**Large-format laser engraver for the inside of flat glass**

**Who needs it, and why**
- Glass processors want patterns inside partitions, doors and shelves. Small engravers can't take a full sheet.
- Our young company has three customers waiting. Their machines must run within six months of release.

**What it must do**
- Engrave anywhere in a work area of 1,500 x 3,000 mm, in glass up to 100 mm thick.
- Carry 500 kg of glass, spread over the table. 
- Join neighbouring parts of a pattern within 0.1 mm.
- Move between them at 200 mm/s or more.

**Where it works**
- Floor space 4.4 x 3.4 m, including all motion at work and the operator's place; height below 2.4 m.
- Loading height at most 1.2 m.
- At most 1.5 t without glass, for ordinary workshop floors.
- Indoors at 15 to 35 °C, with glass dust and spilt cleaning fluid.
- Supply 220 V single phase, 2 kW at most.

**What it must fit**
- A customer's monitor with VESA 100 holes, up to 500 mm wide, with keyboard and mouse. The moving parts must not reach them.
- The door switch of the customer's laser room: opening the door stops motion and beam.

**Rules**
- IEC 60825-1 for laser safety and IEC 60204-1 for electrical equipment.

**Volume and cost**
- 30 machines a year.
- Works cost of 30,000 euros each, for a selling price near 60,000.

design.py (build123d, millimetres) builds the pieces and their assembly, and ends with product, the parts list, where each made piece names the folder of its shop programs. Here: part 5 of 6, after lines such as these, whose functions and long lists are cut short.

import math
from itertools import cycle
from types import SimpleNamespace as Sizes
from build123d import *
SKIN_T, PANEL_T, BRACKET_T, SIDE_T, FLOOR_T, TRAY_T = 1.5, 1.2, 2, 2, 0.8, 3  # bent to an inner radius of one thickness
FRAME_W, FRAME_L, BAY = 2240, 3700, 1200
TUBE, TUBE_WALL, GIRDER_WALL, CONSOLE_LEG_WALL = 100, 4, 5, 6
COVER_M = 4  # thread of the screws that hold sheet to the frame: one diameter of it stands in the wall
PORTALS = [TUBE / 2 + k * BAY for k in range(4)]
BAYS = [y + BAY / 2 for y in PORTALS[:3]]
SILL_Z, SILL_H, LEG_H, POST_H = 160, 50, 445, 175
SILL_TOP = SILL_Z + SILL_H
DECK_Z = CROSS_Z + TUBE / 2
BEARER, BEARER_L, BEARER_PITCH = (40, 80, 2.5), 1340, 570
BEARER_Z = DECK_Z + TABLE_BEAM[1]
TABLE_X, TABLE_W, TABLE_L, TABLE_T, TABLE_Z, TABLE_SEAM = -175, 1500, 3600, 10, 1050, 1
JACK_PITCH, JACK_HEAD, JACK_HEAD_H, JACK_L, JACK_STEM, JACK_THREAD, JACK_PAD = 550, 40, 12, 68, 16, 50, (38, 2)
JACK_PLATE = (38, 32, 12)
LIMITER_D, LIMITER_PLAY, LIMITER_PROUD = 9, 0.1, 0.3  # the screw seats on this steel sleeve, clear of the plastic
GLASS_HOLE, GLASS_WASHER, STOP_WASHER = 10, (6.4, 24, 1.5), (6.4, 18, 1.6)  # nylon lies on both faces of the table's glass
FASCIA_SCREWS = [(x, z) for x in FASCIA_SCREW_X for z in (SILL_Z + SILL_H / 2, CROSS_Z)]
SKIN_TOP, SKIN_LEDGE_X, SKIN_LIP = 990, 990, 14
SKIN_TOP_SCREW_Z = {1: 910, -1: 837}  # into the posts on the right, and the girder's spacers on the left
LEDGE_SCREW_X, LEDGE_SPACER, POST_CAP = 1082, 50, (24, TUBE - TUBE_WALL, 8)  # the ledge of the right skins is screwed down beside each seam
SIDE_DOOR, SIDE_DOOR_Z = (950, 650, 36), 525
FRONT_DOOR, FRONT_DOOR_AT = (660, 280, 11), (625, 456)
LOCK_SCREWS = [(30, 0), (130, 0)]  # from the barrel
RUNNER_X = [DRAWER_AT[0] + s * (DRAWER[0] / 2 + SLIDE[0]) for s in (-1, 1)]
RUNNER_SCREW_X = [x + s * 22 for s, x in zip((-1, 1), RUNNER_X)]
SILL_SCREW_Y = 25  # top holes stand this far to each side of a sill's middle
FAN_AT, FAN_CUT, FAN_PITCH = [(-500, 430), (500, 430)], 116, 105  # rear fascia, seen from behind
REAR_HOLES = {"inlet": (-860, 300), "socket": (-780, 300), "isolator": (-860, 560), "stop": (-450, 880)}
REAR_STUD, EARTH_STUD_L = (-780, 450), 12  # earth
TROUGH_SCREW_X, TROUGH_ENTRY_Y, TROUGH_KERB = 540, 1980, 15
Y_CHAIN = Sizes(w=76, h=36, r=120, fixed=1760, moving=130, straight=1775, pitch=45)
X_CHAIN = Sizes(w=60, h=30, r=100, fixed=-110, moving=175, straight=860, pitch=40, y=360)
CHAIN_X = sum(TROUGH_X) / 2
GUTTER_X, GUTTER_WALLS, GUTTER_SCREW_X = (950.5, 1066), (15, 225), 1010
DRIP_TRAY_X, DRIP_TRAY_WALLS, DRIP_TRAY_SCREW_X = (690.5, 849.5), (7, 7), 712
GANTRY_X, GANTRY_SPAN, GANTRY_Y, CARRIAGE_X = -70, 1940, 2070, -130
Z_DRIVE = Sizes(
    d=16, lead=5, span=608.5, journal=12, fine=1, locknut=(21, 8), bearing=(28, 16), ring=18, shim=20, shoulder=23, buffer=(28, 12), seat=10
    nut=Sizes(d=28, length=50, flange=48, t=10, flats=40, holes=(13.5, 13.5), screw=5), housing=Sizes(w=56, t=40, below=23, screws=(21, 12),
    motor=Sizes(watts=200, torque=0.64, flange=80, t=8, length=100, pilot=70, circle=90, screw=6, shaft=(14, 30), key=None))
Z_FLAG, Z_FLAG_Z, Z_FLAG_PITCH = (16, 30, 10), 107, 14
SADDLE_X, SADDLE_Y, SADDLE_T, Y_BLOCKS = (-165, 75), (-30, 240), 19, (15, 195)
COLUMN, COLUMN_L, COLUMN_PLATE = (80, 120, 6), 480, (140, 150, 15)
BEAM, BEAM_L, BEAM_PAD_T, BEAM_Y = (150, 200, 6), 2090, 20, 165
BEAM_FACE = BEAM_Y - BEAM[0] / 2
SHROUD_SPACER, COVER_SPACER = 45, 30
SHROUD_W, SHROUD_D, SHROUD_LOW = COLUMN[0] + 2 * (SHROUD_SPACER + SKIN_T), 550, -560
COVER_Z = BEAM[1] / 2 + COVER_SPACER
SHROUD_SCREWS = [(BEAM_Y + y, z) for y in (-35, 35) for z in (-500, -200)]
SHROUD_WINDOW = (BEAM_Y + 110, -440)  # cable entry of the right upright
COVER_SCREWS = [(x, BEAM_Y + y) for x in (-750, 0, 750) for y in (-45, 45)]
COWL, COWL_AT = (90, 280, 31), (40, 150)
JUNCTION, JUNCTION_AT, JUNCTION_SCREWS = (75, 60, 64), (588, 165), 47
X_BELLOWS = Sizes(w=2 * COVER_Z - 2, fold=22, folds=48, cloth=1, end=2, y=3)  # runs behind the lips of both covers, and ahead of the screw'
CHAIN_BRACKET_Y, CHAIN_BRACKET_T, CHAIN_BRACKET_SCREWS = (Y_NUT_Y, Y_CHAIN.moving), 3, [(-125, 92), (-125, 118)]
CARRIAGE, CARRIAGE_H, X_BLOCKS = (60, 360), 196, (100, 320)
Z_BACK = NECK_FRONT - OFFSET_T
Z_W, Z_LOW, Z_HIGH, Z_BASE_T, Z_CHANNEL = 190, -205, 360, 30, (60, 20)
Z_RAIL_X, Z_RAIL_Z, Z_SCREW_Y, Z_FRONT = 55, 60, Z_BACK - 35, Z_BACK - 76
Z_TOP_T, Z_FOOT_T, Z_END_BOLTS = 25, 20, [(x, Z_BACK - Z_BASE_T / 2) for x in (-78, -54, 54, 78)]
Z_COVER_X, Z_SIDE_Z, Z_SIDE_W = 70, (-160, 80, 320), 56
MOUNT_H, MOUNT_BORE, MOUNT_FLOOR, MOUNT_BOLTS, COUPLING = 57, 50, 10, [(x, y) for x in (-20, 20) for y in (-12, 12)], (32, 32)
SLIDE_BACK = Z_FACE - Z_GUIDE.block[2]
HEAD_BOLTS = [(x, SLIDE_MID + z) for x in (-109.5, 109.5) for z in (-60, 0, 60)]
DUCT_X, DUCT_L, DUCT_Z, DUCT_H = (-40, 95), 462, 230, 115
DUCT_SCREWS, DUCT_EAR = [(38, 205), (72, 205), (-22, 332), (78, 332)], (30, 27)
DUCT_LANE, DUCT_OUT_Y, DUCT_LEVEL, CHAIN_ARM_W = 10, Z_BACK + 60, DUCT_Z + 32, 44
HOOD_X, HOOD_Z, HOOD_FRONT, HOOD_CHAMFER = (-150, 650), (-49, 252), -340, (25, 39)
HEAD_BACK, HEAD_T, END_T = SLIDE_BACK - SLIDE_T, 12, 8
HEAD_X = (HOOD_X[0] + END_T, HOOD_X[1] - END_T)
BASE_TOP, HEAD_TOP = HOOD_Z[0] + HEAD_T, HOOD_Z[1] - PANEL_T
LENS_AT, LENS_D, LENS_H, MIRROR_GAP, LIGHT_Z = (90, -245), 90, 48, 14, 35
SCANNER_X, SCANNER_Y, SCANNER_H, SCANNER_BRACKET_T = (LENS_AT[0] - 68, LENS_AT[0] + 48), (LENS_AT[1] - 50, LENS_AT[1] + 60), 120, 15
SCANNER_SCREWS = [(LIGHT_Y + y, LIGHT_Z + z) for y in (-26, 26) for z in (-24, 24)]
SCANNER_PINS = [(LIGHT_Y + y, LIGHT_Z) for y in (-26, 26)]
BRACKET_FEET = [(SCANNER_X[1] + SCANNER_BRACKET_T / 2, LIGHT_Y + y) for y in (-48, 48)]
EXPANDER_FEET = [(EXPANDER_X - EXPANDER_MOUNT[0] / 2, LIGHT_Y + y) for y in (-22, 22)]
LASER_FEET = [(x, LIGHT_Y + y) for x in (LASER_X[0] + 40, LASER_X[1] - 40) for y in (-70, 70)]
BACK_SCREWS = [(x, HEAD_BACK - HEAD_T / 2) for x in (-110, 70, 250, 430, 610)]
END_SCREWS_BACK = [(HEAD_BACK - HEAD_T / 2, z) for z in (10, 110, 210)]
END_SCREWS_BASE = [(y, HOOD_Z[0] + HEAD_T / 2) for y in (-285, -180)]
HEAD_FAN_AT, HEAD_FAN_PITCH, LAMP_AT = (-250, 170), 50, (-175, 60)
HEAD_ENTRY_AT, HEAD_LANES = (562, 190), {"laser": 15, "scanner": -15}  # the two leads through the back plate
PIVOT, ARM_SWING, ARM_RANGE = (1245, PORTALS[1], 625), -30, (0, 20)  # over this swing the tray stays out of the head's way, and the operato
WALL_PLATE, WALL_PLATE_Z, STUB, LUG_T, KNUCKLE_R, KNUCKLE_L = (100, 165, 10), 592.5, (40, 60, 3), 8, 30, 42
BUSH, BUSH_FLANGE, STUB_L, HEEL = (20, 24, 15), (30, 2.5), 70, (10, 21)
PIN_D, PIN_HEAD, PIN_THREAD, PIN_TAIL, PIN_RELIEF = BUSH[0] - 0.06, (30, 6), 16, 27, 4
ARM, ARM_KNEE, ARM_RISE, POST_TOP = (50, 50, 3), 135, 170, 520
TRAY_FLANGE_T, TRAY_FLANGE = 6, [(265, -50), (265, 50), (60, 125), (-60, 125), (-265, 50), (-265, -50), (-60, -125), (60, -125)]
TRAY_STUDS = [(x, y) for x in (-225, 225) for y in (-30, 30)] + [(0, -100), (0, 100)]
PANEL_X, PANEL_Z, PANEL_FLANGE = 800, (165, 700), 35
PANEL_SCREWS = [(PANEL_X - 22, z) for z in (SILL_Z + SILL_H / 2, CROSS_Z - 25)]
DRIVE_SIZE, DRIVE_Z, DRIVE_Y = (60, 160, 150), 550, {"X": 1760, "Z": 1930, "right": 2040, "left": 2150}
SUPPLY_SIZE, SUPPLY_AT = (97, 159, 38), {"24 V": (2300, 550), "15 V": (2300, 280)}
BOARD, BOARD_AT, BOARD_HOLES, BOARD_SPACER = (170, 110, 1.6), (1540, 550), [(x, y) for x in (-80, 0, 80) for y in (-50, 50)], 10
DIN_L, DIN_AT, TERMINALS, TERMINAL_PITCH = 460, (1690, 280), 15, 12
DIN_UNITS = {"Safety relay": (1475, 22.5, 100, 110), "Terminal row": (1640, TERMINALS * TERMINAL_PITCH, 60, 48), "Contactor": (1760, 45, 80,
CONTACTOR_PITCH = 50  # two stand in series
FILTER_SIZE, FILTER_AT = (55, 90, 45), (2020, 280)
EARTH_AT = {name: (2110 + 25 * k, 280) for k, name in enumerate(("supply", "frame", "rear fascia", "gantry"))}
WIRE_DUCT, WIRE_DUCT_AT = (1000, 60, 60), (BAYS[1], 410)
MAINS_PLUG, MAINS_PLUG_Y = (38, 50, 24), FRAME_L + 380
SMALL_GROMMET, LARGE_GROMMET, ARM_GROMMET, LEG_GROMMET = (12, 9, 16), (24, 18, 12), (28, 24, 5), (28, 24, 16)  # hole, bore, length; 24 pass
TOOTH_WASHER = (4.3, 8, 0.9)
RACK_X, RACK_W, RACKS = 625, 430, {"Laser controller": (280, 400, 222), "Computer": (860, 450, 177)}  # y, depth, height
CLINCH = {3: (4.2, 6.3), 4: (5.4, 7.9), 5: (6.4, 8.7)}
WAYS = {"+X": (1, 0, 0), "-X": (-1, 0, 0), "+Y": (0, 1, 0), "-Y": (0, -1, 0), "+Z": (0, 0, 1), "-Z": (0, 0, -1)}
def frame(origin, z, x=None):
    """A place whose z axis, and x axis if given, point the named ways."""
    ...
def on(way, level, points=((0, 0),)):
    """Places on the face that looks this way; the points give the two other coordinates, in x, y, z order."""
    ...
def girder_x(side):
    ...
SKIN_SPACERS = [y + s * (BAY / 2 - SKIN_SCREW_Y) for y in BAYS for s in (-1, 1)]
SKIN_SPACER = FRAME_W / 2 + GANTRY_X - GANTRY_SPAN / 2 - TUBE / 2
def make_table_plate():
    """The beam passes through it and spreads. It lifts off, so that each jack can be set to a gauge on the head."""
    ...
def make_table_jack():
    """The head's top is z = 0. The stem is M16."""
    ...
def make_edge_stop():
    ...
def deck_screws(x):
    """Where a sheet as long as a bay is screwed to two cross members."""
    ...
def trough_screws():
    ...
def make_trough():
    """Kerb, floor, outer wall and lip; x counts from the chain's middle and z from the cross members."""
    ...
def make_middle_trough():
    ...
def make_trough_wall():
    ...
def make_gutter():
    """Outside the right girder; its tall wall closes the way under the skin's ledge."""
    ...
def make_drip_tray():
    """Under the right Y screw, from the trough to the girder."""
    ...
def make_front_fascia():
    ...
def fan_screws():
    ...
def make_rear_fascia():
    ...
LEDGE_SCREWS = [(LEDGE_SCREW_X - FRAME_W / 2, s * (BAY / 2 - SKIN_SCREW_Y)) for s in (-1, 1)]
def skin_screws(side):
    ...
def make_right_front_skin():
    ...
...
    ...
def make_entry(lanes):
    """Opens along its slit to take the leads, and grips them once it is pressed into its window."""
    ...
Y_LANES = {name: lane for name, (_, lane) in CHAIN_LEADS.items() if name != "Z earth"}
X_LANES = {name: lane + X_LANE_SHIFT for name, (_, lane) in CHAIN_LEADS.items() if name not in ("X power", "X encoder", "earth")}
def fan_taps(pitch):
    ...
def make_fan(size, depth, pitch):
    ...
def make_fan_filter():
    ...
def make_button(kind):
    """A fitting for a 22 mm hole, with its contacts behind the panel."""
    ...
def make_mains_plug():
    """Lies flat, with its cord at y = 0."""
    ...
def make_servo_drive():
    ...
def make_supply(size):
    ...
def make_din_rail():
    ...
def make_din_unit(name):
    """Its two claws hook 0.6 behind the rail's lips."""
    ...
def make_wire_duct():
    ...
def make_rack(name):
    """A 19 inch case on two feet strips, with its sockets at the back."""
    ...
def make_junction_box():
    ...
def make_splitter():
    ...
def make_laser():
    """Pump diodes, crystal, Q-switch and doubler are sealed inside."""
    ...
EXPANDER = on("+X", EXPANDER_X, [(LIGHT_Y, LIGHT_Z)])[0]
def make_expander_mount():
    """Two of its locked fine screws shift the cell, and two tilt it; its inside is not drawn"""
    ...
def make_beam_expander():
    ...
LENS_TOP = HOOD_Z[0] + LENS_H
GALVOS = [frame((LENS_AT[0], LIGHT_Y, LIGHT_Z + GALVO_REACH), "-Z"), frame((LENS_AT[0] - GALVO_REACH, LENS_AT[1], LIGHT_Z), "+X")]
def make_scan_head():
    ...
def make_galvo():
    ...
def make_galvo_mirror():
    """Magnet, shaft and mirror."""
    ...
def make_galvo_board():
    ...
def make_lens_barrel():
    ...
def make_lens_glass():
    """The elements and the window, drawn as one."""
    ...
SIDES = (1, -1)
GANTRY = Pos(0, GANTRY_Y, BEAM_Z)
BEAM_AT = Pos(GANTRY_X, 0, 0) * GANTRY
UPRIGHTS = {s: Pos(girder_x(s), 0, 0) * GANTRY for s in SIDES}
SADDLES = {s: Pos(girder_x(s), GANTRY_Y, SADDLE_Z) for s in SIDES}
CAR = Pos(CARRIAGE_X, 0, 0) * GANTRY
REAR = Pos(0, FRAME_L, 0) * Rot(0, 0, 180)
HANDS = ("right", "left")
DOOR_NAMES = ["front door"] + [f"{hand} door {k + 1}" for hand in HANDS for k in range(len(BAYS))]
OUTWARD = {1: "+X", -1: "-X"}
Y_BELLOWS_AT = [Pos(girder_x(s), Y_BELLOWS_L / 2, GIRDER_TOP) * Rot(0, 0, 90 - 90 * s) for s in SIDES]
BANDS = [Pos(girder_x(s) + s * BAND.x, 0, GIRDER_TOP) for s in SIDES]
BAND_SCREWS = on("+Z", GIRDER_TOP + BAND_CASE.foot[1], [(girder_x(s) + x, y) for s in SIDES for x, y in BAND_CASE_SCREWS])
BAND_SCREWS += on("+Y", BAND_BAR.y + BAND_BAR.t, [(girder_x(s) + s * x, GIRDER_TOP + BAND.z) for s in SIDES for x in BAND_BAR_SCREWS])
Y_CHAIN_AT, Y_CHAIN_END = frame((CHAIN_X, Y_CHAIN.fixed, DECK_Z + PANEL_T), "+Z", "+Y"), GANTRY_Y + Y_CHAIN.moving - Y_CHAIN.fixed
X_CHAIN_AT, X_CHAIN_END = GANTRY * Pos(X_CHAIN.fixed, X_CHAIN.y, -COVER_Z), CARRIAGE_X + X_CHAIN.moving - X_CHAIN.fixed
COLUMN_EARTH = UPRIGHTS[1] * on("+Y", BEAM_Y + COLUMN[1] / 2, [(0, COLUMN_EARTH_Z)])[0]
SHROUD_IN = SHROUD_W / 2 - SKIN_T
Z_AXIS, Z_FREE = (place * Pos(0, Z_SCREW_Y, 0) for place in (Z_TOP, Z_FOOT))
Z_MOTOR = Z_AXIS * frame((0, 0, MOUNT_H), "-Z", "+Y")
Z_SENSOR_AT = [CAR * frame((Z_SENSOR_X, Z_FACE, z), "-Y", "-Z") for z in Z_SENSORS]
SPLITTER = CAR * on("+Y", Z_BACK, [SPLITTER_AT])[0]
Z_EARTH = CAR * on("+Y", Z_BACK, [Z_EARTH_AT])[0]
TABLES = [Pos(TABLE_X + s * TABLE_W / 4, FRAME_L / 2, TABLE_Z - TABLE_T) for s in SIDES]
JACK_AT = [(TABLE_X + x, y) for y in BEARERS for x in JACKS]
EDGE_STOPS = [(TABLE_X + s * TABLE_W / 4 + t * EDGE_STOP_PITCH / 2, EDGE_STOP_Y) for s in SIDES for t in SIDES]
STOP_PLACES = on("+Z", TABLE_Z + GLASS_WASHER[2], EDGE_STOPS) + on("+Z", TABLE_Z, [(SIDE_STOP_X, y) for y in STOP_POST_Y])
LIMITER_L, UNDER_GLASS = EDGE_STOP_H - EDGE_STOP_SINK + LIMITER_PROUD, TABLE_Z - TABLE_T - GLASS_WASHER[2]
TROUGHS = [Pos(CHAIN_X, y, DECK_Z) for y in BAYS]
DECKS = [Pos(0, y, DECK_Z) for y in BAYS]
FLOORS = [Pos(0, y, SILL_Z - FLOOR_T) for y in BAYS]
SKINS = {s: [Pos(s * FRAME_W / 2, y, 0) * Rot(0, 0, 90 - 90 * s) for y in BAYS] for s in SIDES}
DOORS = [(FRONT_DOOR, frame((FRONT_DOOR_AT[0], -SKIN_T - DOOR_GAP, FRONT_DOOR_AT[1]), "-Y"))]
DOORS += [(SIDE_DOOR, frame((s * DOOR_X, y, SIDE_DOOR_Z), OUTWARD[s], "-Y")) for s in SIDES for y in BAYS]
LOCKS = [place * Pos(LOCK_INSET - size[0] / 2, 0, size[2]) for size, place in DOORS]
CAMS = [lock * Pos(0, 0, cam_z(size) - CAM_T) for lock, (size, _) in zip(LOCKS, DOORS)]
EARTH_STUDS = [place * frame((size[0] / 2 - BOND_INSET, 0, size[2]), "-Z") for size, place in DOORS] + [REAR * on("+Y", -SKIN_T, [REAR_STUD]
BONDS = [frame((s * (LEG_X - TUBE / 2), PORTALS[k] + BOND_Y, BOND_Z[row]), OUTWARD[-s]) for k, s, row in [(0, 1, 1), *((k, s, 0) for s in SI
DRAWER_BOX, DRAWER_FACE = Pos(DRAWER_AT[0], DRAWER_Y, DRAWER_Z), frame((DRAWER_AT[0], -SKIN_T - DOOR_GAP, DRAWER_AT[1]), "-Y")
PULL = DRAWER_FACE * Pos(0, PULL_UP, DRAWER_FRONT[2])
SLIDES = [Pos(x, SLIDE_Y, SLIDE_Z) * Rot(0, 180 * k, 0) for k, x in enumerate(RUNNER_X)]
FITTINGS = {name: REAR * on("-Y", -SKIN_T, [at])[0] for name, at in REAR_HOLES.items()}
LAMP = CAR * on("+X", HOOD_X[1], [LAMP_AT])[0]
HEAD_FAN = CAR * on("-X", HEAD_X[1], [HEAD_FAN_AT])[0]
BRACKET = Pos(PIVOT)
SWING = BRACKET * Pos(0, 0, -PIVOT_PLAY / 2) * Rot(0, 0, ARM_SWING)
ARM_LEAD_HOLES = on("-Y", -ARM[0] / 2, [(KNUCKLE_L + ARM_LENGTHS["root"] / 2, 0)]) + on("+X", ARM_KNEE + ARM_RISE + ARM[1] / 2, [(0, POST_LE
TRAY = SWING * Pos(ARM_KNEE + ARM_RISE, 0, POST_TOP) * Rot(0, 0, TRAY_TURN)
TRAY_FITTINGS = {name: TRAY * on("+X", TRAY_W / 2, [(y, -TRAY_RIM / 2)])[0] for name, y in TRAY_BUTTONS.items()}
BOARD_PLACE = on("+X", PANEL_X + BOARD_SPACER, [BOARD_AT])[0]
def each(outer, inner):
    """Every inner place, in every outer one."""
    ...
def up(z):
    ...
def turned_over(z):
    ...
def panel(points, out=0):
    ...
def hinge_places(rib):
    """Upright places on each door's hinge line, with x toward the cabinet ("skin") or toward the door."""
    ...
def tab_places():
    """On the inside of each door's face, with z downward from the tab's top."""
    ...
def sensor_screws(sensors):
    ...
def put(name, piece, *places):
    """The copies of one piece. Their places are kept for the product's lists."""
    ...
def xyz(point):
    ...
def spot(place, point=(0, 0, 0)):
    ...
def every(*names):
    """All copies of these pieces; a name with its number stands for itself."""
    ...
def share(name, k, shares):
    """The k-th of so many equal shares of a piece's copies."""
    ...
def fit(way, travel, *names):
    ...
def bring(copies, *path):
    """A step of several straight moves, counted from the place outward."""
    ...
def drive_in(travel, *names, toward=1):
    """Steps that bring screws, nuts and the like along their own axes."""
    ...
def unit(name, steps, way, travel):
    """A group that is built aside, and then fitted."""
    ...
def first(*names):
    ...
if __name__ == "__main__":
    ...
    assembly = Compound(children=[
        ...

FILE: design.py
        *put("Mount screw", make_cap_screw(5, 20), each(Z_AXIS, on("+Z", MOUNT_FLOOR, MOUNT_BOLTS))),  # Mount screw
        *put("Coupling", make_coupling(), Z_AXIS * up(Z_DRIVE.locknut[1] + 3)),  # Coupling
        *put("Z motor", make_motor_case(Z_DRIVE.motor), Z_MOTOR),  # Z motor
        *put("Z rotor", make_motor_rotor(Z_DRIVE), Z_MOTOR),  # Z rotor
        *put("Z motor screw", make_cap_screw(6, 20), each(Z_MOTOR, on("-Z", -Z_DRIVE.motor.t, motor_bolts(Z_DRIVE.motor)))),  # Z motor screw
        *put("Z sensor", make_sensor(), Z_SENSOR_AT),  # Z sensor
        *put("Z sensor screw", make_cap_screw(3, 20), sensor_screws(Z_SENSOR_AT)),  # Z sensor screw
        *put("Z slide", make_z_slide(), CAR),  # Z slide
        *put("Z block screw", make_cap_screw(4, 12), each(CAR, on("-Y", SLIDE_BACK - 8, slide_holes()["blocks"]))),  # Z block screw
        *put("Z flag", make_z_flag(), CAR * frame((Z_FLAG_SCREWS[0][0], SLIDE_BACK, Z_FLAG_Z), "+Y")),  # Z flag
        *put("Z flag screw", make_cap_screw(4, 16), each(CAR, on("-Y", SLIDE_BACK - 8, Z_FLAG_SCREWS))),  # Z flag screw
        *put("Z housing screw", make_cap_screw(5, 16), each(CAR, on("-Y", SLIDE_BACK - 8, slide_holes()["nut"]))),  # Z housing screw
        *put("Z cover", make_z_cover(), CAR),  # Z cover
        *put("Z side strip", make_z_side_strip(), CAR * Pos(Z_W / 2, 0, 0), CAR * Pos(-Z_W / 2 - SKIN_T, 0, 0)),  # Z side strip
        *put("Z cover screw", make_button_screw(4, 8), each(CAR, on("-Y", Z_FRONT - BRACKET_T, z_cover_screws())), *(each(CAR, on(OUTWARD[s], s * (Z_W / 2 + SKIN_T), [(Z_END_BOLTS[0][1], z) for z in Z_SIDE_Z])) for s in SIDES)),  # Z cover screw
        *put("Cable duct", make_cable_duct(), CAR),  # Cable duct
        *put("Chain arm", make_chain_arm(), CAR),  # Chain arm
        *put("Duct screw", make_cap_screw(5, 10), each(CAR, on("+Y", Z_BACK + BRACKET_T, DUCT_SCREWS))),  # Duct screw
        *put("Sensor splitter", make_splitter(), SPLITTER),  # Sensor splitter
        *put("Splitter screw", make_button_screw(4, 8), each(CAR, on("+Y", Z_BACK + 2, splitter_screws()))),  # Splitter screw
        *put("Z earth screw", make_cap_screw(4, 6), Z_EARTH * up(TOOTH_WASHER[2])),  # Z earth screw
        # head
        *put("Head back", make_head_back(), CAR),  # Head back
        *put("Head bolt", make_cap_screw(6, 25), each(CAR, on("-Y", HEAD_BACK - HEAD_T, HEAD_BOLTS))),  # Head bolt
        *put("Optical base", make_optical_base(), CAR),  # Optical base
        *put("Scanner bracket", make_scanner_bracket(), CAR),  # Scanner bracket
        *put("Base screw", make_cap_screw(5, 16), each(CAR, on("-Z", HOOD_Z[0] + 6, BACK_SCREWS + BRACKET_FEET + EXPANDER_FEET))),  # Base screw
        *put("Right head end", make_right_head_end(), CAR * Pos(HEAD_X[1], 0, 0)),  # Right head end
        *put("Left head end", make_left_head_end(), CAR * Pos(HOOD_X[0], 0, 0)),  # Left head end
        *put("Head end screw", make_button_screw(5, 16), *(each(CAR, on(way, x, END_SCREWS_BACK + END_SCREWS_BASE)) for way, x in zip(("-X", "+X"), HOOD_X))),  # Head end screw
        *put("Hood", make_hood(), CAR),  # Hood
        *put("Hood screw", make_button_screw(4, 8), each(CAR, on("+Z", HOOD_Z[1], hood_screws()))),  # Hood screw
        *put("Laser", make_laser(), CAR),  # Laser
        *put("Laser screw", make_cap_screw(6, 20), each(CAR, on("+Z", BASE_TOP + 8, LASER_FEET))),  # Laser screw
        *put("Expander mount", make_expander_mount(), CAR),  # Expander mount
        *put("Beam expander", make_beam_expander(), CAR * EXPANDER),  # Beam expander
        *put("Scan head", make_scan_head(), CAR),  # Scan head
        *put("Galvo motor", make_galvo(), each(CAR, GALVOS)),  # Galvo motor
        *put("Galvo mirror", make_galvo_mirror(), CAR * GALVOS[0] * Rot(0, 0, -45), CAR * GALVOS[1] * Rot(0, 0, 45)),  # Galvo mirror
        *put("Galvo driver", make_galvo_board(), [CAR * frame((sum(SCANNER_X) / 2 - 4, y, LENS_TOP + 80), way) for y, way in ((SCANNER_Y[0] + 3, "+Y"), (SCANNER_Y[1] - 3, "-Y"))]),  # Galvo driver
        *put("Scanner screw", make_cap_screw(5, 25), each(CAR, on("+X", SCANNER_X[1] + SCANNER_BRACKET_T, SCANNER_SCREWS))),  # Scanner screw
        *put("Scanner pin", make_ring(0, 4, 0, 20), each(CAR, on("+X", SCANNER_X[1] - 6, SCANNER_PINS))),  # Scanner pin
        *put("Lens barrel", make_lens_barrel(), CAR * Pos(*LENS_AT, HOOD_Z[0])),  # Lens barrel
        *put("Lens glass", make_lens_glass(), CAR * Pos(*LENS_AT, HOOD_Z[0])),  # Lens glass
        *put("Head fan", make_fan(60, 25, HEAD_FAN_PITCH), HEAD_FAN),  # Head fan
        *put("Head fan screw", make_button_screw(4, 16), each(HEAD_FAN * up(-END_T), fan_taps(HEAD_FAN_PITCH))),  # Head fan screw
        *put("Emission lamp", make_button("lamp"), LAMP),  # Emission lamp
        *put("Lamp nut", make_nut(22), LAMP * turned_over(-END_T)),  # Lamp nut
        # covers of the gantry
        *put("Shroud spacer", make_spacer(5, SHROUD_SPACER), each(UPRIGHTS.values(), [p for s in SIDES for p in on(OUTWARD[s], s * COLUMN[0] / 2, SHROUD_SCREWS)])),  # Shroud spacer
        *put("Right shroud", make_right_shroud(), UPRIGHTS[1]),  # Right shroud
        *put("Left shroud", make_left_shroud(), UPRIGHTS[-1]),  # Left shroud
        *put("Right liner", make_right_liner(), UPRIGHTS[1]),  # Right liner
        *put("Left liner", make_left_liner(), UPRIGHTS[-1]),  # Left liner
        *put("Vent cowl", make_vent_cowl(), UPRIGHTS[1] * Pos(*COWL_AT, COVER_Z + PANEL_T)),  # Vent cowl
        *put("Shroud screw", make_button_screw(5, 8), *(each(UPRIGHTS[s], on(OUTWARD[s], s * SHROUD_W / 2, SHROUD_SCREWS)) for s in SIDES)),  # Shroud screw
        *put("Liner screw", make_button_screw(5, 8), *(each(UPRIGHTS[s], on(OUTWARD[-s], -s * SHROUD_W / 2, SHROUD_SCREWS)) for s in SIDES)),  # Liner screw
        *put("Cover spacer", make_spacer(5, COVER_SPACER), each(BEAM_AT, on("+Z", BEAM[1] / 2, COVER_SCREWS) + on("-Z", -BEAM[1] / 2, COVER_SCREWS))),  # Cover spacer
        *put("Top cover", make_top_cover(), BEAM_AT),  # Top cover
        *put("Bottom cover", make_bottom_cover(), BEAM_AT),  # Bottom cover
        *put("Cover screw", make_button_screw(5, 8), each(BEAM_AT, on("+Z", COVER_Z + PANEL_T, COVER_SCREWS) + on("-Z", -COVER_Z - PANEL_T, COVER_SCREWS))),  # Cover screw
        *put("Junction box", make_junction_box(), BEAM_AT * Pos(*JUNCTION_AT, COVER_Z + PANEL_T)),  # Junction box
        *put("Junction nut", make_clinch_nut(4), each(BEAM_AT, on("-Z", COVER_Z, junction_screws()))),  # Junction nut
        *put("Junction screw", make_button_screw(4, 8), each(BEAM_AT, on("+Z", COVER_Z + PANEL_T + 3, junction_screws()))),  # Junction screw
        # way covers and chains
        *put("Front bellows", make_y_bellows(), Y_BELLOWS_AT),  # Front bellows
        *put("Rear cover case", make_band_case(), BANDS),  # Rear cover case
        *put("Rear cover band", make_band(), BANDS),  # Rear cover band
        *put("Rear cover bar", make_band_bar(), BANDS),  # Rear cover bar
        *put("Rear cover screw", make_button_screw(4, 10), BAND_SCREWS),  # Rear cover screw
        *put("Left bellows", make_x_bellows(CARRIAGE_X + CARRIAGE[0] - girder_x(-1) + SHROUD_IN), GANTRY * Pos(girder_x(-1) - SHROUD_IN, X_BELLOWS.y, 0)),  # Left bellows
        *put("Right bellows", make_x_bellows(girder_x(1) + SHROUD_IN - CARRIAGE_X - CARRIAGE[1]), CAR * Pos(CARRIAGE[1], X_BELLOWS.y, 0)),  # Right bellows
        *put("Y chain", make_chain(Y_CHAIN, Y_CHAIN_END), Y_CHAIN_AT),  # Y chain
        *put("Y chain end", make_chain_end(Y_CHAIN, Y_CHAIN_END), Y_CHAIN_AT),  # Y chain end
        *put("X chain", make_chain(X_CHAIN, X_CHAIN_END), X_CHAIN_AT),  # X chain
        *put("X chain end", make_chain_end(X_CHAIN, X_CHAIN_END), X_CHAIN_AT),  # X chain end

        *put("Y chain screw", make_button_screw(5, 8), each(each(Y_CHAIN_AT, chain_taps(Y_CHAIN, Y_CHAIN_END)[:2]), up(PANEL_T)), each(each(Y_CHAIN_AT, chain_taps(Y_CHAIN, Y_CHAIN_END)[2:]), up(CHAIN_BRACKET_T))),  # Y chain screw
        *put("X chain screw", make_button_screw(5, 8), each(each(X_CHAIN_AT, chain_taps(X_CHAIN, X_CHAIN_END)[:2]), up(PANEL_T)), each(each(X_CHAIN_AT, chain_taps(X_CHAIN, X_CHAIN_END)[2:]), up(BRACKET_T))),  # X chain screw
        *put("Chain bracket", make_chain_bracket(), SADDLES[1] * up(SADDLE_T)),  # Chain bracket
        *put("Chain bracket screw", make_cap_screw(6, 16), each(SADDLES[1], on("+Z", SADDLE_T + CHAIN_BRACKET_T, CHAIN_BRACKET_SCREWS))),  # Chain bracket screw
        *put("Trough", make_trough(), TROUGHS[::2]),  # Trough
        *put("Middle trough", make_middle_trough(), TROUGHS[1]),  # Middle trough
        *put("Trough wall", make_trough_wall(), TROUGHS),  # Trough wall
        *put("Trough screw", make_button_screw(4, 8), each(TROUGHS, on("+Z", 2 * PANEL_T, trough_screws()))),  # Trough screw
        *put("Gutter", make_gutter(), DECKS),  # Gutter
        *put("Drip tray", make_drip_tray(), DECKS[:2]),  # Drip tray
        *put("Roof screw", make_button_screw(4, 6), each(DECKS, on("+Z", FLOOR_T, deck_screws(GUTTER_SCREW_X))), each(DECKS[:2], on("+Z", FLOOR_T, deck_screws(DRIP_TRAY_SCREW_X)))),  # Roof screw
        *put("Y entry", make_entry(Y_LANES), Pos(CHAIN_X, TROUGH_ENTRY_Y, DECK_Z + PANEL_T), each(UPRIGHTS[1], on("-X", -SHROUD_W / 2, [SHROUD_WINDOW]))),  # Y entry
        *put("X entry", make_entry(X_LANES), each(CAR, on("+X", DUCT_X[1], [(X_CHAIN.y, DUCT_LEVEL)]))),  # X entry
        *put("Head entry", make_entry(HEAD_LANES), each(CAR, on("+X", DUCT_X[1], [(DUCT_OUT_Y, DUCT_LEVEL)]) + on("+Y", HEAD_BACK, [HEAD_ENTRY_AT]))),  # Head entry
        # table
        *put("Table jack", make_table_jack(), on("+Z", TABLE_Z - TABLE_T - JACK_PAD[1], JACK_AT)),  # Table jack
        *put("Jack pad", make_ring(0, JACK_PAD[0], -JACK_PAD[1], 0), on("+Z", TABLE_Z - TABLE_T, JACK_AT)),  # Jack pad
        *put("Jack nut", make_nut(16), on("+Z", BEARER_Z + BEARER[1] + JACK_PLATE[2], JACK_AT)),  # Jack nut
        *put("Table plate", make_table_plate(), TABLES),  # Table plate
        *put("Edge stop", make_edge_stop(), STOP_PLACES),  # Edge stop
        *put("Limiter", make_ring(6.4, LIMITER_D - LIMITER_PLAY, 0, LIMITER_L), STOP_PLACES),  # Limiter
        *put("Edge stop screw", make_cap_screw(6, 30), each(STOP_PLACES[:len(EDGE_STOPS)], up(LIMITER_L))),  # Edge stop screw
        *put("Side stop screw", make_cap_screw(6, 16), each(STOP_PLACES[len(EDGE_STOPS):], up(LIMITER_L))),  # Side stop screw
        *put("Glass washer", make_ring(*GLASS_WASHER[:2], 0, GLASS_WASHER[2]), on("+Z", TABLE_Z, EDGE_STOPS), on("-Z", TABLE_Z - TABLE_T, EDGE_STOPS)),  # Glass washer
        *put("Stop washer", make_ring(*STOP_WASHER[:2], 0, STOP_WASHER[2]), on("-Z", UNDER_GLASS, EDGE_STOPS)),  # Stop washer
        *put("Stop nut", make_lock_nut(6), on("-Z", UNDER_GLASS - STOP_WASHER[2], EDGE_STOPS)),  # Stop nut
        # electrics
        *put("Electrical panel", make_electrical_panel(), Pos(PANEL_X, 0, 0)),  # Electrical panel
        *put("Panel bracket", make_panel_bracket(), [Pos(PANEL_X, 0, z) for _, z in PANEL_SLOTS]),  # Panel bracket
        *put("Bracket nut", make_clinch_nut(4), on("-X", PANEL_X - 2 * BRACKET_T, PANEL_SLOTS)),  # Bracket nut
        *put("Bracket screw", make_button_screw(4, 10), panel(PANEL_SLOTS)),  # Bracket screw
        *put("Panel screw", make_cap_screw(4, 8), on("+Y", PORTALS[1] + TUBE / 2 + BRACKET_T, PANEL_SCREWS), on("-Y", PORTALS[2] - TUBE / 2 - BRACKET_T, PANEL_SCREWS)),  # Panel screw
        *put("Y servo drive", make_servo_drive(), panel([(DRIVE_Y[k], DRIVE_Z) for k in ("right", "left")])),  # Y servo drive
        *put("X servo drive", make_servo_drive(), panel([(DRIVE_Y["X"], DRIVE_Z)])),  # X servo drive
        *put("Z servo drive", make_servo_drive(), panel([(DRIVE_Y["Z"], DRIVE_Z)])),  # Z servo drive
        *put("Control supply", make_supply(SUPPLY_SIZE), panel([SUPPLY_AT["24 V"]])),  # Control supply
        *put("Scanner supply", make_supply(SUPPLY_SIZE), panel([SUPPLY_AT["15 V"]])),  # Scanner supply
        *put("Mains filter", make_supply(FILTER_SIZE), panel([FILTER_AT])),  # Mains filter
        *put("DIN rail", make_din_rail(), panel([DIN_AT])),  # DIN rail
        *put("Breaker", make_din_unit("Breaker"), panel([(DIN_UNITS["Breaker"][0], DIN_AT[1])])),  # Breaker
        *put("Contactor", make_din_unit("Contactor"), panel([(DIN_UNITS["Contactor"][0] + k * CONTACTOR_PITCH, DIN_AT[1]) for k in range(2)])),  # Contactor
        *put("Safety relay", make_din_unit("Safety relay"), panel([(DIN_UNITS["Safety relay"][0], DIN_AT[1])])),  # Safety relay
        *put("Terminal row", make_din_unit("Terminal row"), panel([(DIN_UNITS["Terminal row"][0], DIN_AT[1])])),  # Terminal row
        *put("Wiring duct", make_wire_duct(), panel([WIRE_DUCT_AT])),  # Wiring duct
        *put("Panel nut", make_clinch_nut(4), on("-X", PANEL_X - BRACKET_T, [p for points in PANEL_TAPS.values() for p in points])),  # Panel nut
        *put("Device screw", make_button_screw(4, 8), panel(PANEL_TAPS["drives"] + PANEL_TAPS["supplies"] + PANEL_TAPS["duct"], 2), panel(PANEL_TAPS["rail"], 1)),  # Device screw
        *put("Earth screw", make_cap_screw(5, 10), panel(EARTH_AT.values())),  # Earth screw
        *put("Earth nut", make_nut(5), on("-X", PANEL_X - BRACKET_T, EARTH_AT.values())),  # Earth nut
        *put("Board spacer", make_ring(3, CLINCH[3][0], 0, BOARD_SPACER + BRACKET_T), panel(BOARD_TAPS, -BRACKET_T)),  # Board spacer
        *put("Interface board", make_interface_board(), BOARD_PLACE),  # Interface board
        *put("Board screw", make_cap_screw(3, 6), panel(BOARD_TAPS, BOARD_SPACER + BOARD[2])),  # Board screw
        *put("Shelf", make_shelf(), up(SILL_TOP)),  # Shelf
        *put("Cable tray", make_cable_tray(), up(SILL_TOP)),  # Cable tray
        *put("Shelf screw", make_button_screw(4, 8), on("+Z", SILL_TOP + SKIN_T, shelf_screws()), on("+Z", SILL_TOP + PANEL_T, cable_tray_screws())),  # Shelf screw
        *put("Shelf nut", make_clinch_nut(5), *(on("-Z", SILL_TOP, rack_screws(name)) for name in RACKS)),  # Shelf nut
        *put("Laser controller", make_rack("Laser controller"), Pos(RACK_X, RACKS["Laser controller"][0], SILL_TOP + SKIN_T)),  # Laser controller
        *put("Computer", make_rack("Computer"), Pos(RACK_X, RACKS["Computer"][0], SILL_TOP + SKIN_T)),  # Computer
        *put("Rack screw", make_button_screw(5, 8), *(on("+Z", SILL_TOP + SKIN_T + 2, rack_screws(name)) for name in RACKS)),  # Rack screw
        *put("Small grommet", make_grommet(SMALL_GROMMET), each(GANTRY, on("-Y", BEAM_FACE, X_LEAD_HOLES))),  # Small grommet
        *put("Leg grommet", make_grommet(LEG_GROMMET), on("-X", FRAME_W / 2 - TUBE, [PIVOT[1:]]), each(BRACKET, on("+X", WALL_X))),  # Leg grommet
        *put("Arm grommet", make_grommet(ARM_GROMMET), each(BRACKET, on("-Y", -STUB[0] / 2, [(WALL_X + STUB_L / 2, 0)])), each(SWING, ARM_LEAD_HOLES)),  # Arm grommet
        *put("Large grommet", make_grommet(LARGE_GROMMET), BEAM_AT * Pos(*JUNCTION_AT, BEAM[1] / 2)),  # Large grommet
        # cabinet
        *put("Floor pan", make_floor_pan(), FLOORS),  # Floor pan
        *put("Floor screw", make_button_screw(4, 6), each(FLOORS, on("-Z", 0, FLOOR_SCREWS))),  # Floor screw
        *put("Front fascia", make_front_fascia(), Pos(0, 0, 0)),  # Front fascia
        *put("Rear fascia", make_rear_fascia(), REAR),  # Rear fascia
        *put("Fascia screw", make_button_screw(4, 8), each([Pos(0, 0, 0), REAR], on("-Y", -SKIN_T, FASCIA_SCREWS))),  # Fascia screw
        *put("Cabinet fan", make_fan(120, 38, FAN_PITCH), each(REAR, on("+Y", 0, FAN_AT))),  # Cabinet fan
        *put("Fan filter", make_fan_filter(), each(REAR, on("-Y", -SKIN_T, FAN_AT))),  # Fan filter
        *put("Fan screw", make_button_screw(4, 20), each(REAR, on("-Y", -SKIN_T - 10, fan_screws()))),  # Fan screw
        *put("Mains gland", make_button("gland"), FITTINGS["inlet"]),  # Mains gland
        *put("Mains plug", make_mains_plug(), Pos(-REAR_HOLES["inlet"][0], MAINS_PLUG_Y, 0)),  # Mains plug
        *put("Interlock socket", make_button("socket"), FITTINGS["socket"]),  # Interlock socket
        *put("Isolator", make_button("isolator"), FITTINGS["isolator"]),  # Isolator
        *put("Stop button", make_button("stop"), FITTINGS["stop"], TRAY_FITTINGS["stop"]),  # Stop button
        *put("Fitting nut", make_nut(22), each(FITTINGS.values(), turned_over(-SKIN_T))),  # Fitting nut
        *put("Right front skin", make_right_front_skin(), SKINS[1][0]),  # Right front skin
        *put("Right middle skin", make_right_middle_skin(), SKINS[1][1]),  # Right middle skin
        *put("Right rear skin", make_right_rear_skin(), SKINS[1][2]),  # Right rear skin
        *put("Left skin", make_left_skin(), SKINS[-1]),  # Left skin
        *put("Skin spacer", make_spacer(COVER_M, SKIN_SPACER), on("-X", girder_x(-1) - TUBE / 2, [(y, SKIN_TOP_SCREW_Z[-1]) for y in SKIN_SPACERS])),  # Skin spacer
        *put("Skin screw", make_button_screw(4, 8), *(each(SKINS[s], on("+X", SIDE_T, skin_screws(s))) for s in SIDES)),  # Skin screw
        *put("Ledge spacer", make_spacer(COVER_M, LEDGE_SPACER), each(SKINS[1], on("+Z", DECK_Z + POST_H + POST_CAP[2], LEDGE_SCREWS))),  # Ledge spacer
        *put("Ledge screw", make_button_screw(4, 8), each(SKINS[1], on("+Z", SKIN_TOP, LEDGE_SCREWS))),  # Ledge screw
        *put("Earth stud", make_ring(0, 5, 0, EARTH_STUD_L), EARTH_STUDS[:-1]),  # Earth stud
        *put("Fascia stud", make_ring(0, 5, 0, EARTH_STUD_L), EARTH_STUDS[-1]),  # Fascia stud
        *put("Lug washer", make_ring(5.3, 10, 0, 1), each(EARTH_STUDS[:-1], up(PANEL_T)), EARTH_STUDS[-1] * up(SKIN_T)),  # Lug washer
        *put("Stud nut", make_lock_nut(5), each(EARTH_STUDS[:-1], up(PANEL_T + 1)), EARTH_STUDS[-1] * up(SKIN_T + 1)),  # Stud nut
        *put("Tooth washer", make_ring(*TOOTH_WASHER[:2], 0, TOOTH_WASHER[2]), BONDS, COLUMN_EARTH, Z_EARTH),  # Tooth washer
        *put("Bonding screw", make_cap_screw(4, 6), each([*BONDS, COLUMN_EARTH], up(TOOTH_WASHER[2]))),  # Bonding screw
        *put("Hinge pin", make_hinge_half(True), hinge_places("skin")),  # Hinge pin
        *put("Hinge socket", make_hinge_half(False), hinge_places("door")),  # Hinge socket
        *put("Front door", make_front_door(), DOORS[0][1]),  # Front door
        *put("Side door", make_side_door(), [place for _, place in DOORS[1:]]),  # Side door
        *put("Door tab", make_door_tab(), tab_places()),  # Door tab
        *put("Lock", make_lock_body(), LOCKS),  # Lock
        *put("Short spindle", make_lock_spindle(FRONT_DOOR), LOCKS[0]),  # Short spindle
        *put("Long spindle", make_lock_spindle(SIDE_DOOR), LOCKS[1:]),  # Long spindle
        *put("Lock screw", make_button_screw(4, 8), each(LOCKS, on("-Z", -PANEL_T, LOCK_SCREWS))),  # Lock screw
        *put("Lock cam", make_lock_cam(), CAMS),  # Lock cam
        *put("Cam washer", make_ring(5.3, 15, 0, 1.2), each(CAMS, turned_over(0))),  # Cam washer
        *put("Cam screw", make_button_screw(5, 10), each(CAMS, turned_over(-1.2))),  # Cam screw
        *put("Drawer runner", make_drawer_runner(), [Pos(x, BAYS[0], SILL_TOP) * Rot(0, 0, 180 * k) for k, x in enumerate(RUNNER_X)]),  # Drawer runner
        *put("Runner screw", make_button_screw(4, 8), on("+Z", SILL_TOP + SKIN_T, [(x, y + s * SILL_SCREW_Y) for x in RUNNER_SCREW_X for y in PORTALS[:2] for s in SIDES])),  # Runner screw
        *put("Outer slide", make_outer_slide(), SLIDES),  # Outer slide
        *put("Inner slide", make_inner_slide(), SLIDES),  # Inner slide
        *put("Slide screw", make_button_screw(4, 6), each(each(SLIDES, OUTER_TAPS), up(SKIN_T))),  # Slide screw
        *put("Drawer screw", make_button_screw(4, 6), each(each(SLIDES, INNER_TAPS), up(PANEL_T))),  # Drawer screw
        *put("Drawer", make_drawer(), DRAWER_BOX),  # Drawer
        *put("Drawer front", make_drawer_front(), DRAWER_FACE),  # Drawer front
        *put("Pull", make_pull(), PULL),  # Pull
        *put("Pull screw", make_button_screw(4, 8), each(each(PULL, pull_taps()), up(2 * PANEL_T))),  # Pull screw
        # console
        *put("Wall plate", make_wall_plate(), BRACKET * Pos(WALL_X, 0, 0)),  # Wall plate
        *put("Stub", make_stub(), BRACKET * Pos(WALL_X + STUB_L / 2, 0, 0)),  # Stub
        *put("Lug", make_lug(), BRACKET * up(STUB[1] / 2), BRACKET * up(-STUB[1] / 2 - LUG_T)),  # Lug
        *put("Wall bolt", make_cap_screw(6, 20), each(BRACKET, on("+X", WALL_X, wall_bolts()))),  # Wall bolt
        *put("Knuckle", make_knuckle(), SWING),  # Knuckle
        *put("Bush", make_bush(), SWING * up(KNUCKLE_H / 2), SWING * turned_over(-KNUCKLE_H / 2)),  # Bush
        *put("Pivot pin", make_pivot_pin(), BRACKET * up(STUB[1] / 2 + LUG_T)),  # Pivot pin
        *put("Pivot washer", make_ring(17, 30, 0, 3), BRACKET * turned_over(-STUB[1] / 2 - LUG_T)),  # Pivot washer
        *put("Pivot nut", make_lock_nut(16), BRACKET * turned_over(-STUB[1] / 2 - LUG_T - 3)),  # Pivot nut
        *put("Friction screw", make_set_screw(8, 20), SWING * on("+Y", PIN_D / 2 + 20)[0]),  # Friction screw
        *put("Arm root", make_arm_root(), SWING * Pos(KNUCKLE_L, 0, 0)),  # Arm root
        *put("Arm strut", make_arm_strut(), SWING * Pos(ARM_KNEE, 0, 0) * Rot(0, -2 * ARM_MITRE, 0)),  # Arm strut
        *put("Arm post", make_arm_post(), SWING * Pos(ARM_KNEE + ARM_RISE, 0, ARM_RISE) * Rot(0, -90, 0)),  # Arm post
        *put("Tray flange", make_tray_flange(), TRAY * up(-TRAY_FLANGE_T)),  # Tray flange
        *put("Tray", make_tray(), TRAY),  # Tray
        *put("Tray rim", make_tray_rim(), TRAY),  # Tray rim
        *put("Tray stud", make_ring(0, 5, 0, 20), each(TRAY, on("-Z", TRAY_T, TRAY_STUDS))),  # Tray stud
        *put("Tray nut", make_lock_nut(5), each(TRAY, on("-Z", -TRAY_FLANGE_T, TRAY_STUDS))),  # Tray nut
        *put("Key switch", make_button("key"), TRAY_FITTINGS["key"]),  # Key switch
        *put("Reset button", make_button("reset"), TRAY_FITTINGS["reset"]),  # Reset button
        *put("USB socket", make_button("socket"), TRAY_FITTINGS["USB"]),  # USB socket
        *put("Video socket", make_button("socket"), TRAY_FITTINGS["video"]),  # Video socket
        *put("Monitor socket", make_button("socket"), TRAY_FITTINGS["12 V"]),  # Monitor socket
        *put("Console nut", make_nut(22), each(TRAY_FITTINGS.values(), turned_over(-BRACKET_T))),  # Console nut
    ])

    LEAVES, SPINDLES = every("Front door", "Side door"), every("Short spindle", "Long spindle")
    SKIN_OF = every("Front fascia", "Right front skin", "Right middle skin", "Right rear skin", "Left skin")
    ALL_LEGS = every("Leg")[:2] + every("Console leg") + every("Leg")[2:]
    BEAM_GROMMETS, ARM_GROMMETS = every("Small grommet", "Large grommet"), every("Arm grommet")[1:]
    *LEG_WASHERS, COLUMN_WASHER, Z_WASHER = every("Tooth washer")
    CONSOLE_FITTINGS = every("Stop button-2", "Key switch", "Reset button", "USB socket", "Video socket", "Monitor socket")

    def pulley_steps(shaft, n, side, way):
        return [fit(side, 15, f"{shaft} key{n}"), fit(way, 45, f"{shaft} pulley{n}"), *drive_in(25, f"{shaft} set screw{n}")]

    def y_screw_unit(k):
        """One Y screw with its nut, bearings and blocks."""
        n, rear, front = f"-{k + 1}", f"-{k + 1}", f"-{k + 3}"
        steps = [first("Y screw" + n, "Y ball nut" + n), fit("+Y", 1600, "Y nut housing" + n), *drive_in(40, *share("Y nut screw", k, 2))]
        for end, way, housing, plate, quarter in ((rear, "+Y", "Y bearing block" + n, "Y motor plate" + n, k), (front, "-Y", "Y tail block" + n, "Bearing cap" + n, k + 2)):
            steps += [fit(way, 150, "Y buffer" + end), fit(way, 120, housing), *[fit(way, 110, "Y shims" + n)] * (end == rear), fit(way, 110, "Y bearing inner" + end, "Y bearing outer" + end),
                      fit(way, 80, "Y locknut" + end), fit(way, 80, plate), *drive_in(30, *share("Y cap screw", quarter, 4))]
        steps += pulley_steps("Y screw", n, "+X", "+Y")
        return unit(f"{HANDS[k]} Y screw", steps, "+Z", 500)

    def belt_drive(axis, k, side, way):
        """The motor goes through its plate with the pulley on."""
        screws = every(axis + " motor screw")
        screws, back = screws[4 * k:4 * k + 4], -Vector(WAYS[way])
        steps = [first(f"{axis} motor-{k + 1}", f"{axis} rotor-{k + 1}"), *pulley_steps(axis + " motor", f"-{k + 1}", side, way)]
        return [*unit(f"{axis} motor {k + 1}", steps, back, 70), bring(screws, back * 160, (0, 0, -400)), *drive_in(15, *[copy.replace("screw", "nut") for copy in screws]),
                {"put": [f"{axis} belt-{k + 1}"], "in_place": "wound"}]  # the endless belt is slipped over both pulleys with the motor slid in

    def door_unit(k):
        plane, n = Plane(DOORS[k][1]), f"-{k + 1}"
        steps = [first(LEAVES[k]), fit(plane.x_dir, 20, *share("Hinge socket", k, 7)), fit(-plane.z_dir, 50, "Door tab" + n), fit(plane.z_dir, 70, "Lock" + n, SPINDLES[k]), *drive_in(15, *share("Lock screw", k, 7)),
                 *drive_in(20, "Earth stud" + n, toward=-1), *drive_in(20, "Lug washer" + n), *drive_in(20, "Stud nut" + n)]
        ajar = {"at": spot(hinge_places("skin")[2 * k]), "axis": xyz(plane.y_dir), "angle": 30}
        return [{"group": DOOR_NAMES[k], "steps": steps}, {**bring(["@" + DOOR_NAMES[k]], (0, 0, 22), plane.z_dir * 100), "turn": ajar}, *drive_in(15, "Lock cam" + n, toward=-1),
                *drive_in(10, "Cam washer" + n), *drive_in(20, "Cam screw" + n)]

    def skin_unit(k, travel):
        """A skin gets its hinge pins and its door before it is fitted."""
        out = Plane(DOORS[k][1]).z_dir
        return unit(SKIN_OF[k], [first(SKIN_OF[k]), fit(out, 20, *share("Hinge pin", k, 7)), *door_unit(k)], out, travel)

    def table_unit(k):
        """A glass plate with its two rear stops."""
        mine = lambda name, shares=2: share(name, k, shares)
        steps = [first(f"Table plate-{k + 1}"), *drive_in(20, *mine("Glass washer", 4), *share("Glass washer", k + 2, 4)), *drive_in(30, *mine("Edge stop", 3)), *drive_in(20, *mine("Limiter", 3)),
                 *drive_in(45, *mine("Edge stop screw")), *drive_in(20, *mine("Stop washer")), *drive_in(20, *mine("Stop nut"))]
        return [{"group": f"table {k + 1}", "steps": steps}, bring([f"@table {k + 1}"], (0, 0, 10), (0, -3800, 0))]

    ORDER = [
        # the welded frame
        first("Sill"), fit("-Z", 30, "Foot plate"), fit("+Z", 80, "Stringer"), fit("+Z", 100, "Leg", "Console leg"), fit("+Z", 150, "Cross member"),
        fit("+Z", 200, "Right girder", "Left girder", "Table beam", "Skin post"), fit("+Z", 100, "Y rail seat", "Post cap"), fit("+Z", 200, "Bearing pad"), fit("+Z", 100, "Bearer"), fit("+Z", 30, "Jack plate"), fit("+Y", 30, "Stop post"),
        fit("-Z", 30, "Foot nut"), fit("-Z", 70, "Foot"), *drive_in(25, "Leg grommet-1", "Skin spacer", "Ledge spacer", *LEG_WASHERS), *drive_in(25, *every("Bonding screw")[:-1]),
        fit("+Z", 300, "Gutter"), bring(every("Drip tray"), (-40, 0, 0), (0, 0, 400)), *drive_in(20, "Roof screw"),
        # Y axis
        fit("+Z", 150, "Y rail"), *drive_in(40, "Y rail screw"), fit("-Y", 2400, "Y rail block-2", "Y rail block-4"), fit("-Y", 2400, "Y rail block-1", "Y rail block-3"),
        *drive_in(30, "Y sensor"), *drive_in(30, "Y sensor screw"), *y_screw_unit(0), *y_screw_unit(1),
        *[bring(share("Y bearing bolt", k, 4), (-110 * side, 0, 0), (0, 0, 300)) for k, side in enumerate(SIDES * 2)], *belt_drive("Y", 0, "+X", "+Y"), *belt_drive("Y", 1, "+X", "+Y"),
        *drive_in(20, "Guard spacer"), fit("+Z", 500, "Belt guard", "Left belt guard"), *drive_in(20, "Guard screw"),
        # electrics
        *unit("panel", [first("Electrical panel"), *drive_in(10, "Panel nut"), *drive_in(20, "Board spacer", toward=-1),
                        *drive_in(60, "Y servo drive", "X servo drive", "Z servo drive", "Control supply", "Scanner supply", "Mains filter", "DIN rail", "Wiring duct"),
                        *drive_in(20, "Device screw", "Earth screw"), *drive_in(15, "Earth nut"), *drive_in(30, *DIN_UNITS, "Interface board"), *drive_in(15, "Board screw"),
                        fit("-X", 20, "Panel bracket"), *drive_in(10, "Bracket nut"), *drive_in(20, "Bracket screw")], "-X", 500),
        *drive_in(20, "Panel screw"), fit("-Z", 60, "Floor pan"), *drive_in(15, "Floor screw"),
        fit("+Z", 30, "Cable tray"), *unit("shelf", [first("Shelf"), *drive_in(10, "Shelf nut")], "+Z", 30), *drive_in(20, "Shelf screw"),
        fit("+Z", 30, "Laser controller", "Computer"), *drive_in(20, "Rack screw"), fit("+Z", 30, "Drawer runner"), *drive_in(20, "Runner screw"), fit("-Y", 500, "Outer slide", "Inner slide"), *drive_in(15, "Slide screw"),
        bring(every("Trough", "Middle trough"), (0, 0, 0.5), (0, -3800, 0)), bring(every("Trough wall"), (0, 0, 0.5), (0, -3800, 0)),
        *drive_in(20, "Trough screw", "Y entry-1"), fit("+Z", 400, "Y chain"), fit("+Z", 50, "Y chain end"),
        # gantry
        fit("+Z", 150, "Right saddle", "Left saddle"), *drive_in(40, "Y block screw", "Y housing screw"),
        fit("+Z", 150, "Chain bracket"), *drive_in(25, "Chain bracket screw", "Y chain screw"),
        *[step for k in (1, 2) for step in unit(f"column {k}", [first(f"Column foot-{k}"), fit("+Z", 30, f"Column-{k}"), fit("+Z", 30, f"Column head-{k}")], "+Z", 150)],
        *drive_in(45, "Column bolt", COLUMN_WASHER), *drive_in(20, every("Bonding screw")[-1]),
        *unit("beam", [first("Beam"), fit("-Z", 30, "Beam pad"), fit("-Y", 40, "X rail seat", "X bearing pad", "X tail pad")], "+Z", 100), *drive_in(45, "Beam bolt"),
        fit("+Z", 50, "Column dowel"), fit("-Z", 50, "Beam dowel"),
        # X axis
        fit("-Y", 50, "X rail"), *drive_in(30, "X rail screw"),
        *drive_in(25, *BEAM_GROMMETS), *drive_in(60, "X sensor"), *drive_in(30, "X sensor screw"),
        *unit("X screw", [first("X screw", "X ball nut"), fit("-X", 1110, "X nut housing"), *drive_in(30, "X nut screw"), fit("+Z", 20, "X flag"), *drive_in(15, "X flag screw"),
                          fit("+X", 130, "X buffer-1"), fit("-X", 70, "X buffer-2"),
                          fit("+X", 110, "X bearing block"), fit("+X", 100, "X shims"), fit("+X", 100, "X bearing inner", "X bearing outer"), fit("+X", 70, "X locknut"), fit("+X", 70, "X motor plate"),
                          *drive_in(25, "X cap screw"), fit("-X", 40, "X tail block"), fit("-X", 30, "X tail inner", "X tail outer"), *pulley_steps("X screw", "-1", "-Y", "+X")], "-Y", 150),
        *drive_in(80, "X bearing bolt", "X tail bolt"), *belt_drive("X", 0, "-Y", "+X"), fit("-X", 1400, "X rail block-2", "X rail block-4"), fit("-X", 1400, "X rail block-1", "X rail block-3"),
        fit("-Y", 60, "Carriage"), *drive_in(40, "X block screw", "X housing screw"),

        # covers of the gantry
        *drive_in(30, "Shroud spacer", "Cover spacer"), fit("-Y", 60, "Left bellows", "Right bellows"),
        fit("-Z", 300, "Bottom cover"), *unit("top cover", [first("Top cover"), *drive_in(10, "Junction nut")], "+Z", 100), *drive_in(15, "Cover screw"),
        fit("-X", 60, "Right liner"), fit("+X", 60, "Left liner"), *drive_in(15, "Liner screw", "Y entry-2"), fit("+Z", 30, "Junction box"), *drive_in(15, "Junction screw"), fit("+Z", 300, "X chain"), fit("+Z", 50, "X chain end"),
        # Z axis
        fit("-Y", 50, "Neck"), fit("-Y", 50, "Offset plate"), fit("-Y", 80, "Neck dowel"), *drive_in(80, "Neck bolt"),
        fit("-Y", 50, "Z base"), fit("-Y", 60, "Z base dowel"), *drive_in(60, "Z base bolt"),
        fit("-Y", 30, "Z rail"), *drive_in(25, "Z rail screw"), fit("+Z", 350, "Z rail block-2", "Z rail block-4"), fit("+Z", 350, "Z rail block-1", "Z rail block-3"),
        *drive_in(30, "Z sensor"), *drive_in(30, "Z sensor screw"),
        *unit("Z screw", [first("Z screw", "Z ball nut"), fit("+Z", 400, "Z nut housing"), *drive_in(30, "Z nut screw"), fit("-Z", 60, "Z buffer"), fit("+Z", 70, "Z top plate"), fit("+Z", 60, "Z shims"),
                          fit("+Z", 60, "Z bearing inner", "Z bearing outer"), fit("+Z", 40, "Z locknut"), fit("-Z", 40, "Z foot plate"), fit("-Z", 25, "Z tail inner", "Z tail outer"),
                          fit("-Z", 10, "Z tail cap"), *drive_in(15, "Z tail screw")], "-Y", 120),
        *drive_in(40, "Z end screw"), *drive_in(20, "Z stop spacer"), *drive_in(20, "Z stop"), fit("+Z", 60, "Motor mount"), *drive_in(70, "Mount screw"), fit("+Z", 70, "Coupling"), fit("+Z", 60, "Z motor", "Z rotor"), *drive_in(30, "Z motor screw"),
        *unit("Z slide", [first("Z slide"), fit("+Y", 20, "Z flag"), *drive_in(35, "Z flag screw")], "-Y", 50),
        *drive_in(35, "Z block screw", "Z housing screw"), fit("-Y", 30, "Z cover"), fit("+X", 60, "Z side strip-1"), fit("-X", 60, "Z side strip-2"), *drive_in(15, "Z cover screw"),
        *drive_in(30, "Sensor splitter", Z_WASHER), *drive_in(15, "Splitter screw", "Z earth screw"),
        {"group": "duct", "steps": [first("Cable duct"), fit("-Z", 30, "Chain arm")]}, bring(["@duct"], (0, 24, 0), (0, 0, 400)), *drive_in(20, "Duct screw", "X chain screw", "X entry", "Head entry-1"),
        # head
        fit("-Y", 40, "Head back"), *drive_in(35, "Head bolt", "Head entry-2"), fit("-Z", 40, "Optical base"),
        *unit("scanner", [first("Scan head", "Galvo motor", "Galvo mirror", "Galvo driver"), fit("+X", 30, "Scanner bracket"), *drive_in(30, "Scanner pin"), *drive_in(35, "Scanner screw")], "+Z", 330),
        *unit("expander", [first("Expander mount"), *drive_in(20, "Beam expander")], "+Z", 330),
        *drive_in(30, "Base screw"), fit("-Z", 80, "Lens barrel", "Lens glass"), fit("-Y", 220, "Laser"), *drive_in(30, "Laser screw"),
        *unit("head end", [first("Right head end"), *drive_in(30, "Head fan"), *drive_in(25, "Head fan screw"), *drive_in(55, "Emission lamp"), *drive_in(45, "Lamp nut")], "+X", 80),
        fit("-X", 40, "Left head end"), *drive_in(25, "Head end screw"), fit("-Y", 260, "Hood"), *drive_in(15, "Hood screw"),
        # way covers, table and cabinet
        bring(every("Front bellows"), (0, -130, 0), (0, 0, 200)), fit("+Y", 1500, "Rear cover case", "Rear cover band", "Rear cover bar"), *drive_in(20, "Rear cover screw"),
        *unit("right shroud", [first("Right shroud"), fit("+Z", 40, "Vent cowl")], "+X", 250), fit("-X", 250, "Left shroud"), *drive_in(15, "Shroud screw"),
        fit("+Z", 30, "Jack nut"), fit("+Z", 90, "Table jack"), fit("+Z", 10, "Jack pad"),
        *table_unit(0), *table_unit(1), *drive_in(30, *share("Edge stop", 2, 3)), *drive_in(20, *share("Limiter", 2, 3)), *drive_in(25, "Side stop screw"),
        *skin_unit(0, 100),
        *unit("rear fascia", [first("Rear fascia"), *drive_in(45, "Cabinet fan", "Fan filter"), *drive_in(30, "Fan screw"),
                              *drive_in(20, "Fascia stud", toward=-1), *drive_in(20, every("Lug washer")[-1]), *drive_in(20, every("Stud nut")[-1]),
                              *drive_in(55, "Mains gland", "Interlock socket", "Isolator", "Stop button-1"), *drive_in(50, "Fitting nut")], "+Y", 100),
        *drive_in(20, "Fascia screw"), fit("+Z", 30, "Mains plug"), *[step for k in range(1, 7) for step in skin_unit(k, 250)], *drive_in(20, "Skin screw", "Ledge screw"),
        *unit("drawer", [first("Drawer"), fit("-Y", 30, "Drawer front"), fit("-Y", 40, "Pull"), bring(every("Pull screw"), (0, 25, 0), (0, 0, 200))], "-Y", 500), *drive_in(15, "Drawer screw"),
        # console
        *unit("bracket", [first("Wall plate"), fit("+X", 30, "Stub"), fit("+Z", 30, "Lug-1"), fit("-Z", 30, "Lug-2")], "+X", 100), *drive_in(170, "Leg grommet-2"), *drive_in(30, "Wall bolt", "Arm grommet-1"),
        *unit("arm", [first("Knuckle"), fit(Plane(SWING).x_dir, 30, "Arm root"), fit(Plane(SWING).x_dir, 40, "Arm strut"), fit("+Z", 40, "Arm post"), fit("+Z", 20, "Tray flange"), *drive_in(25, "Bush", *ARM_GROMMETS)], "+X", 120),
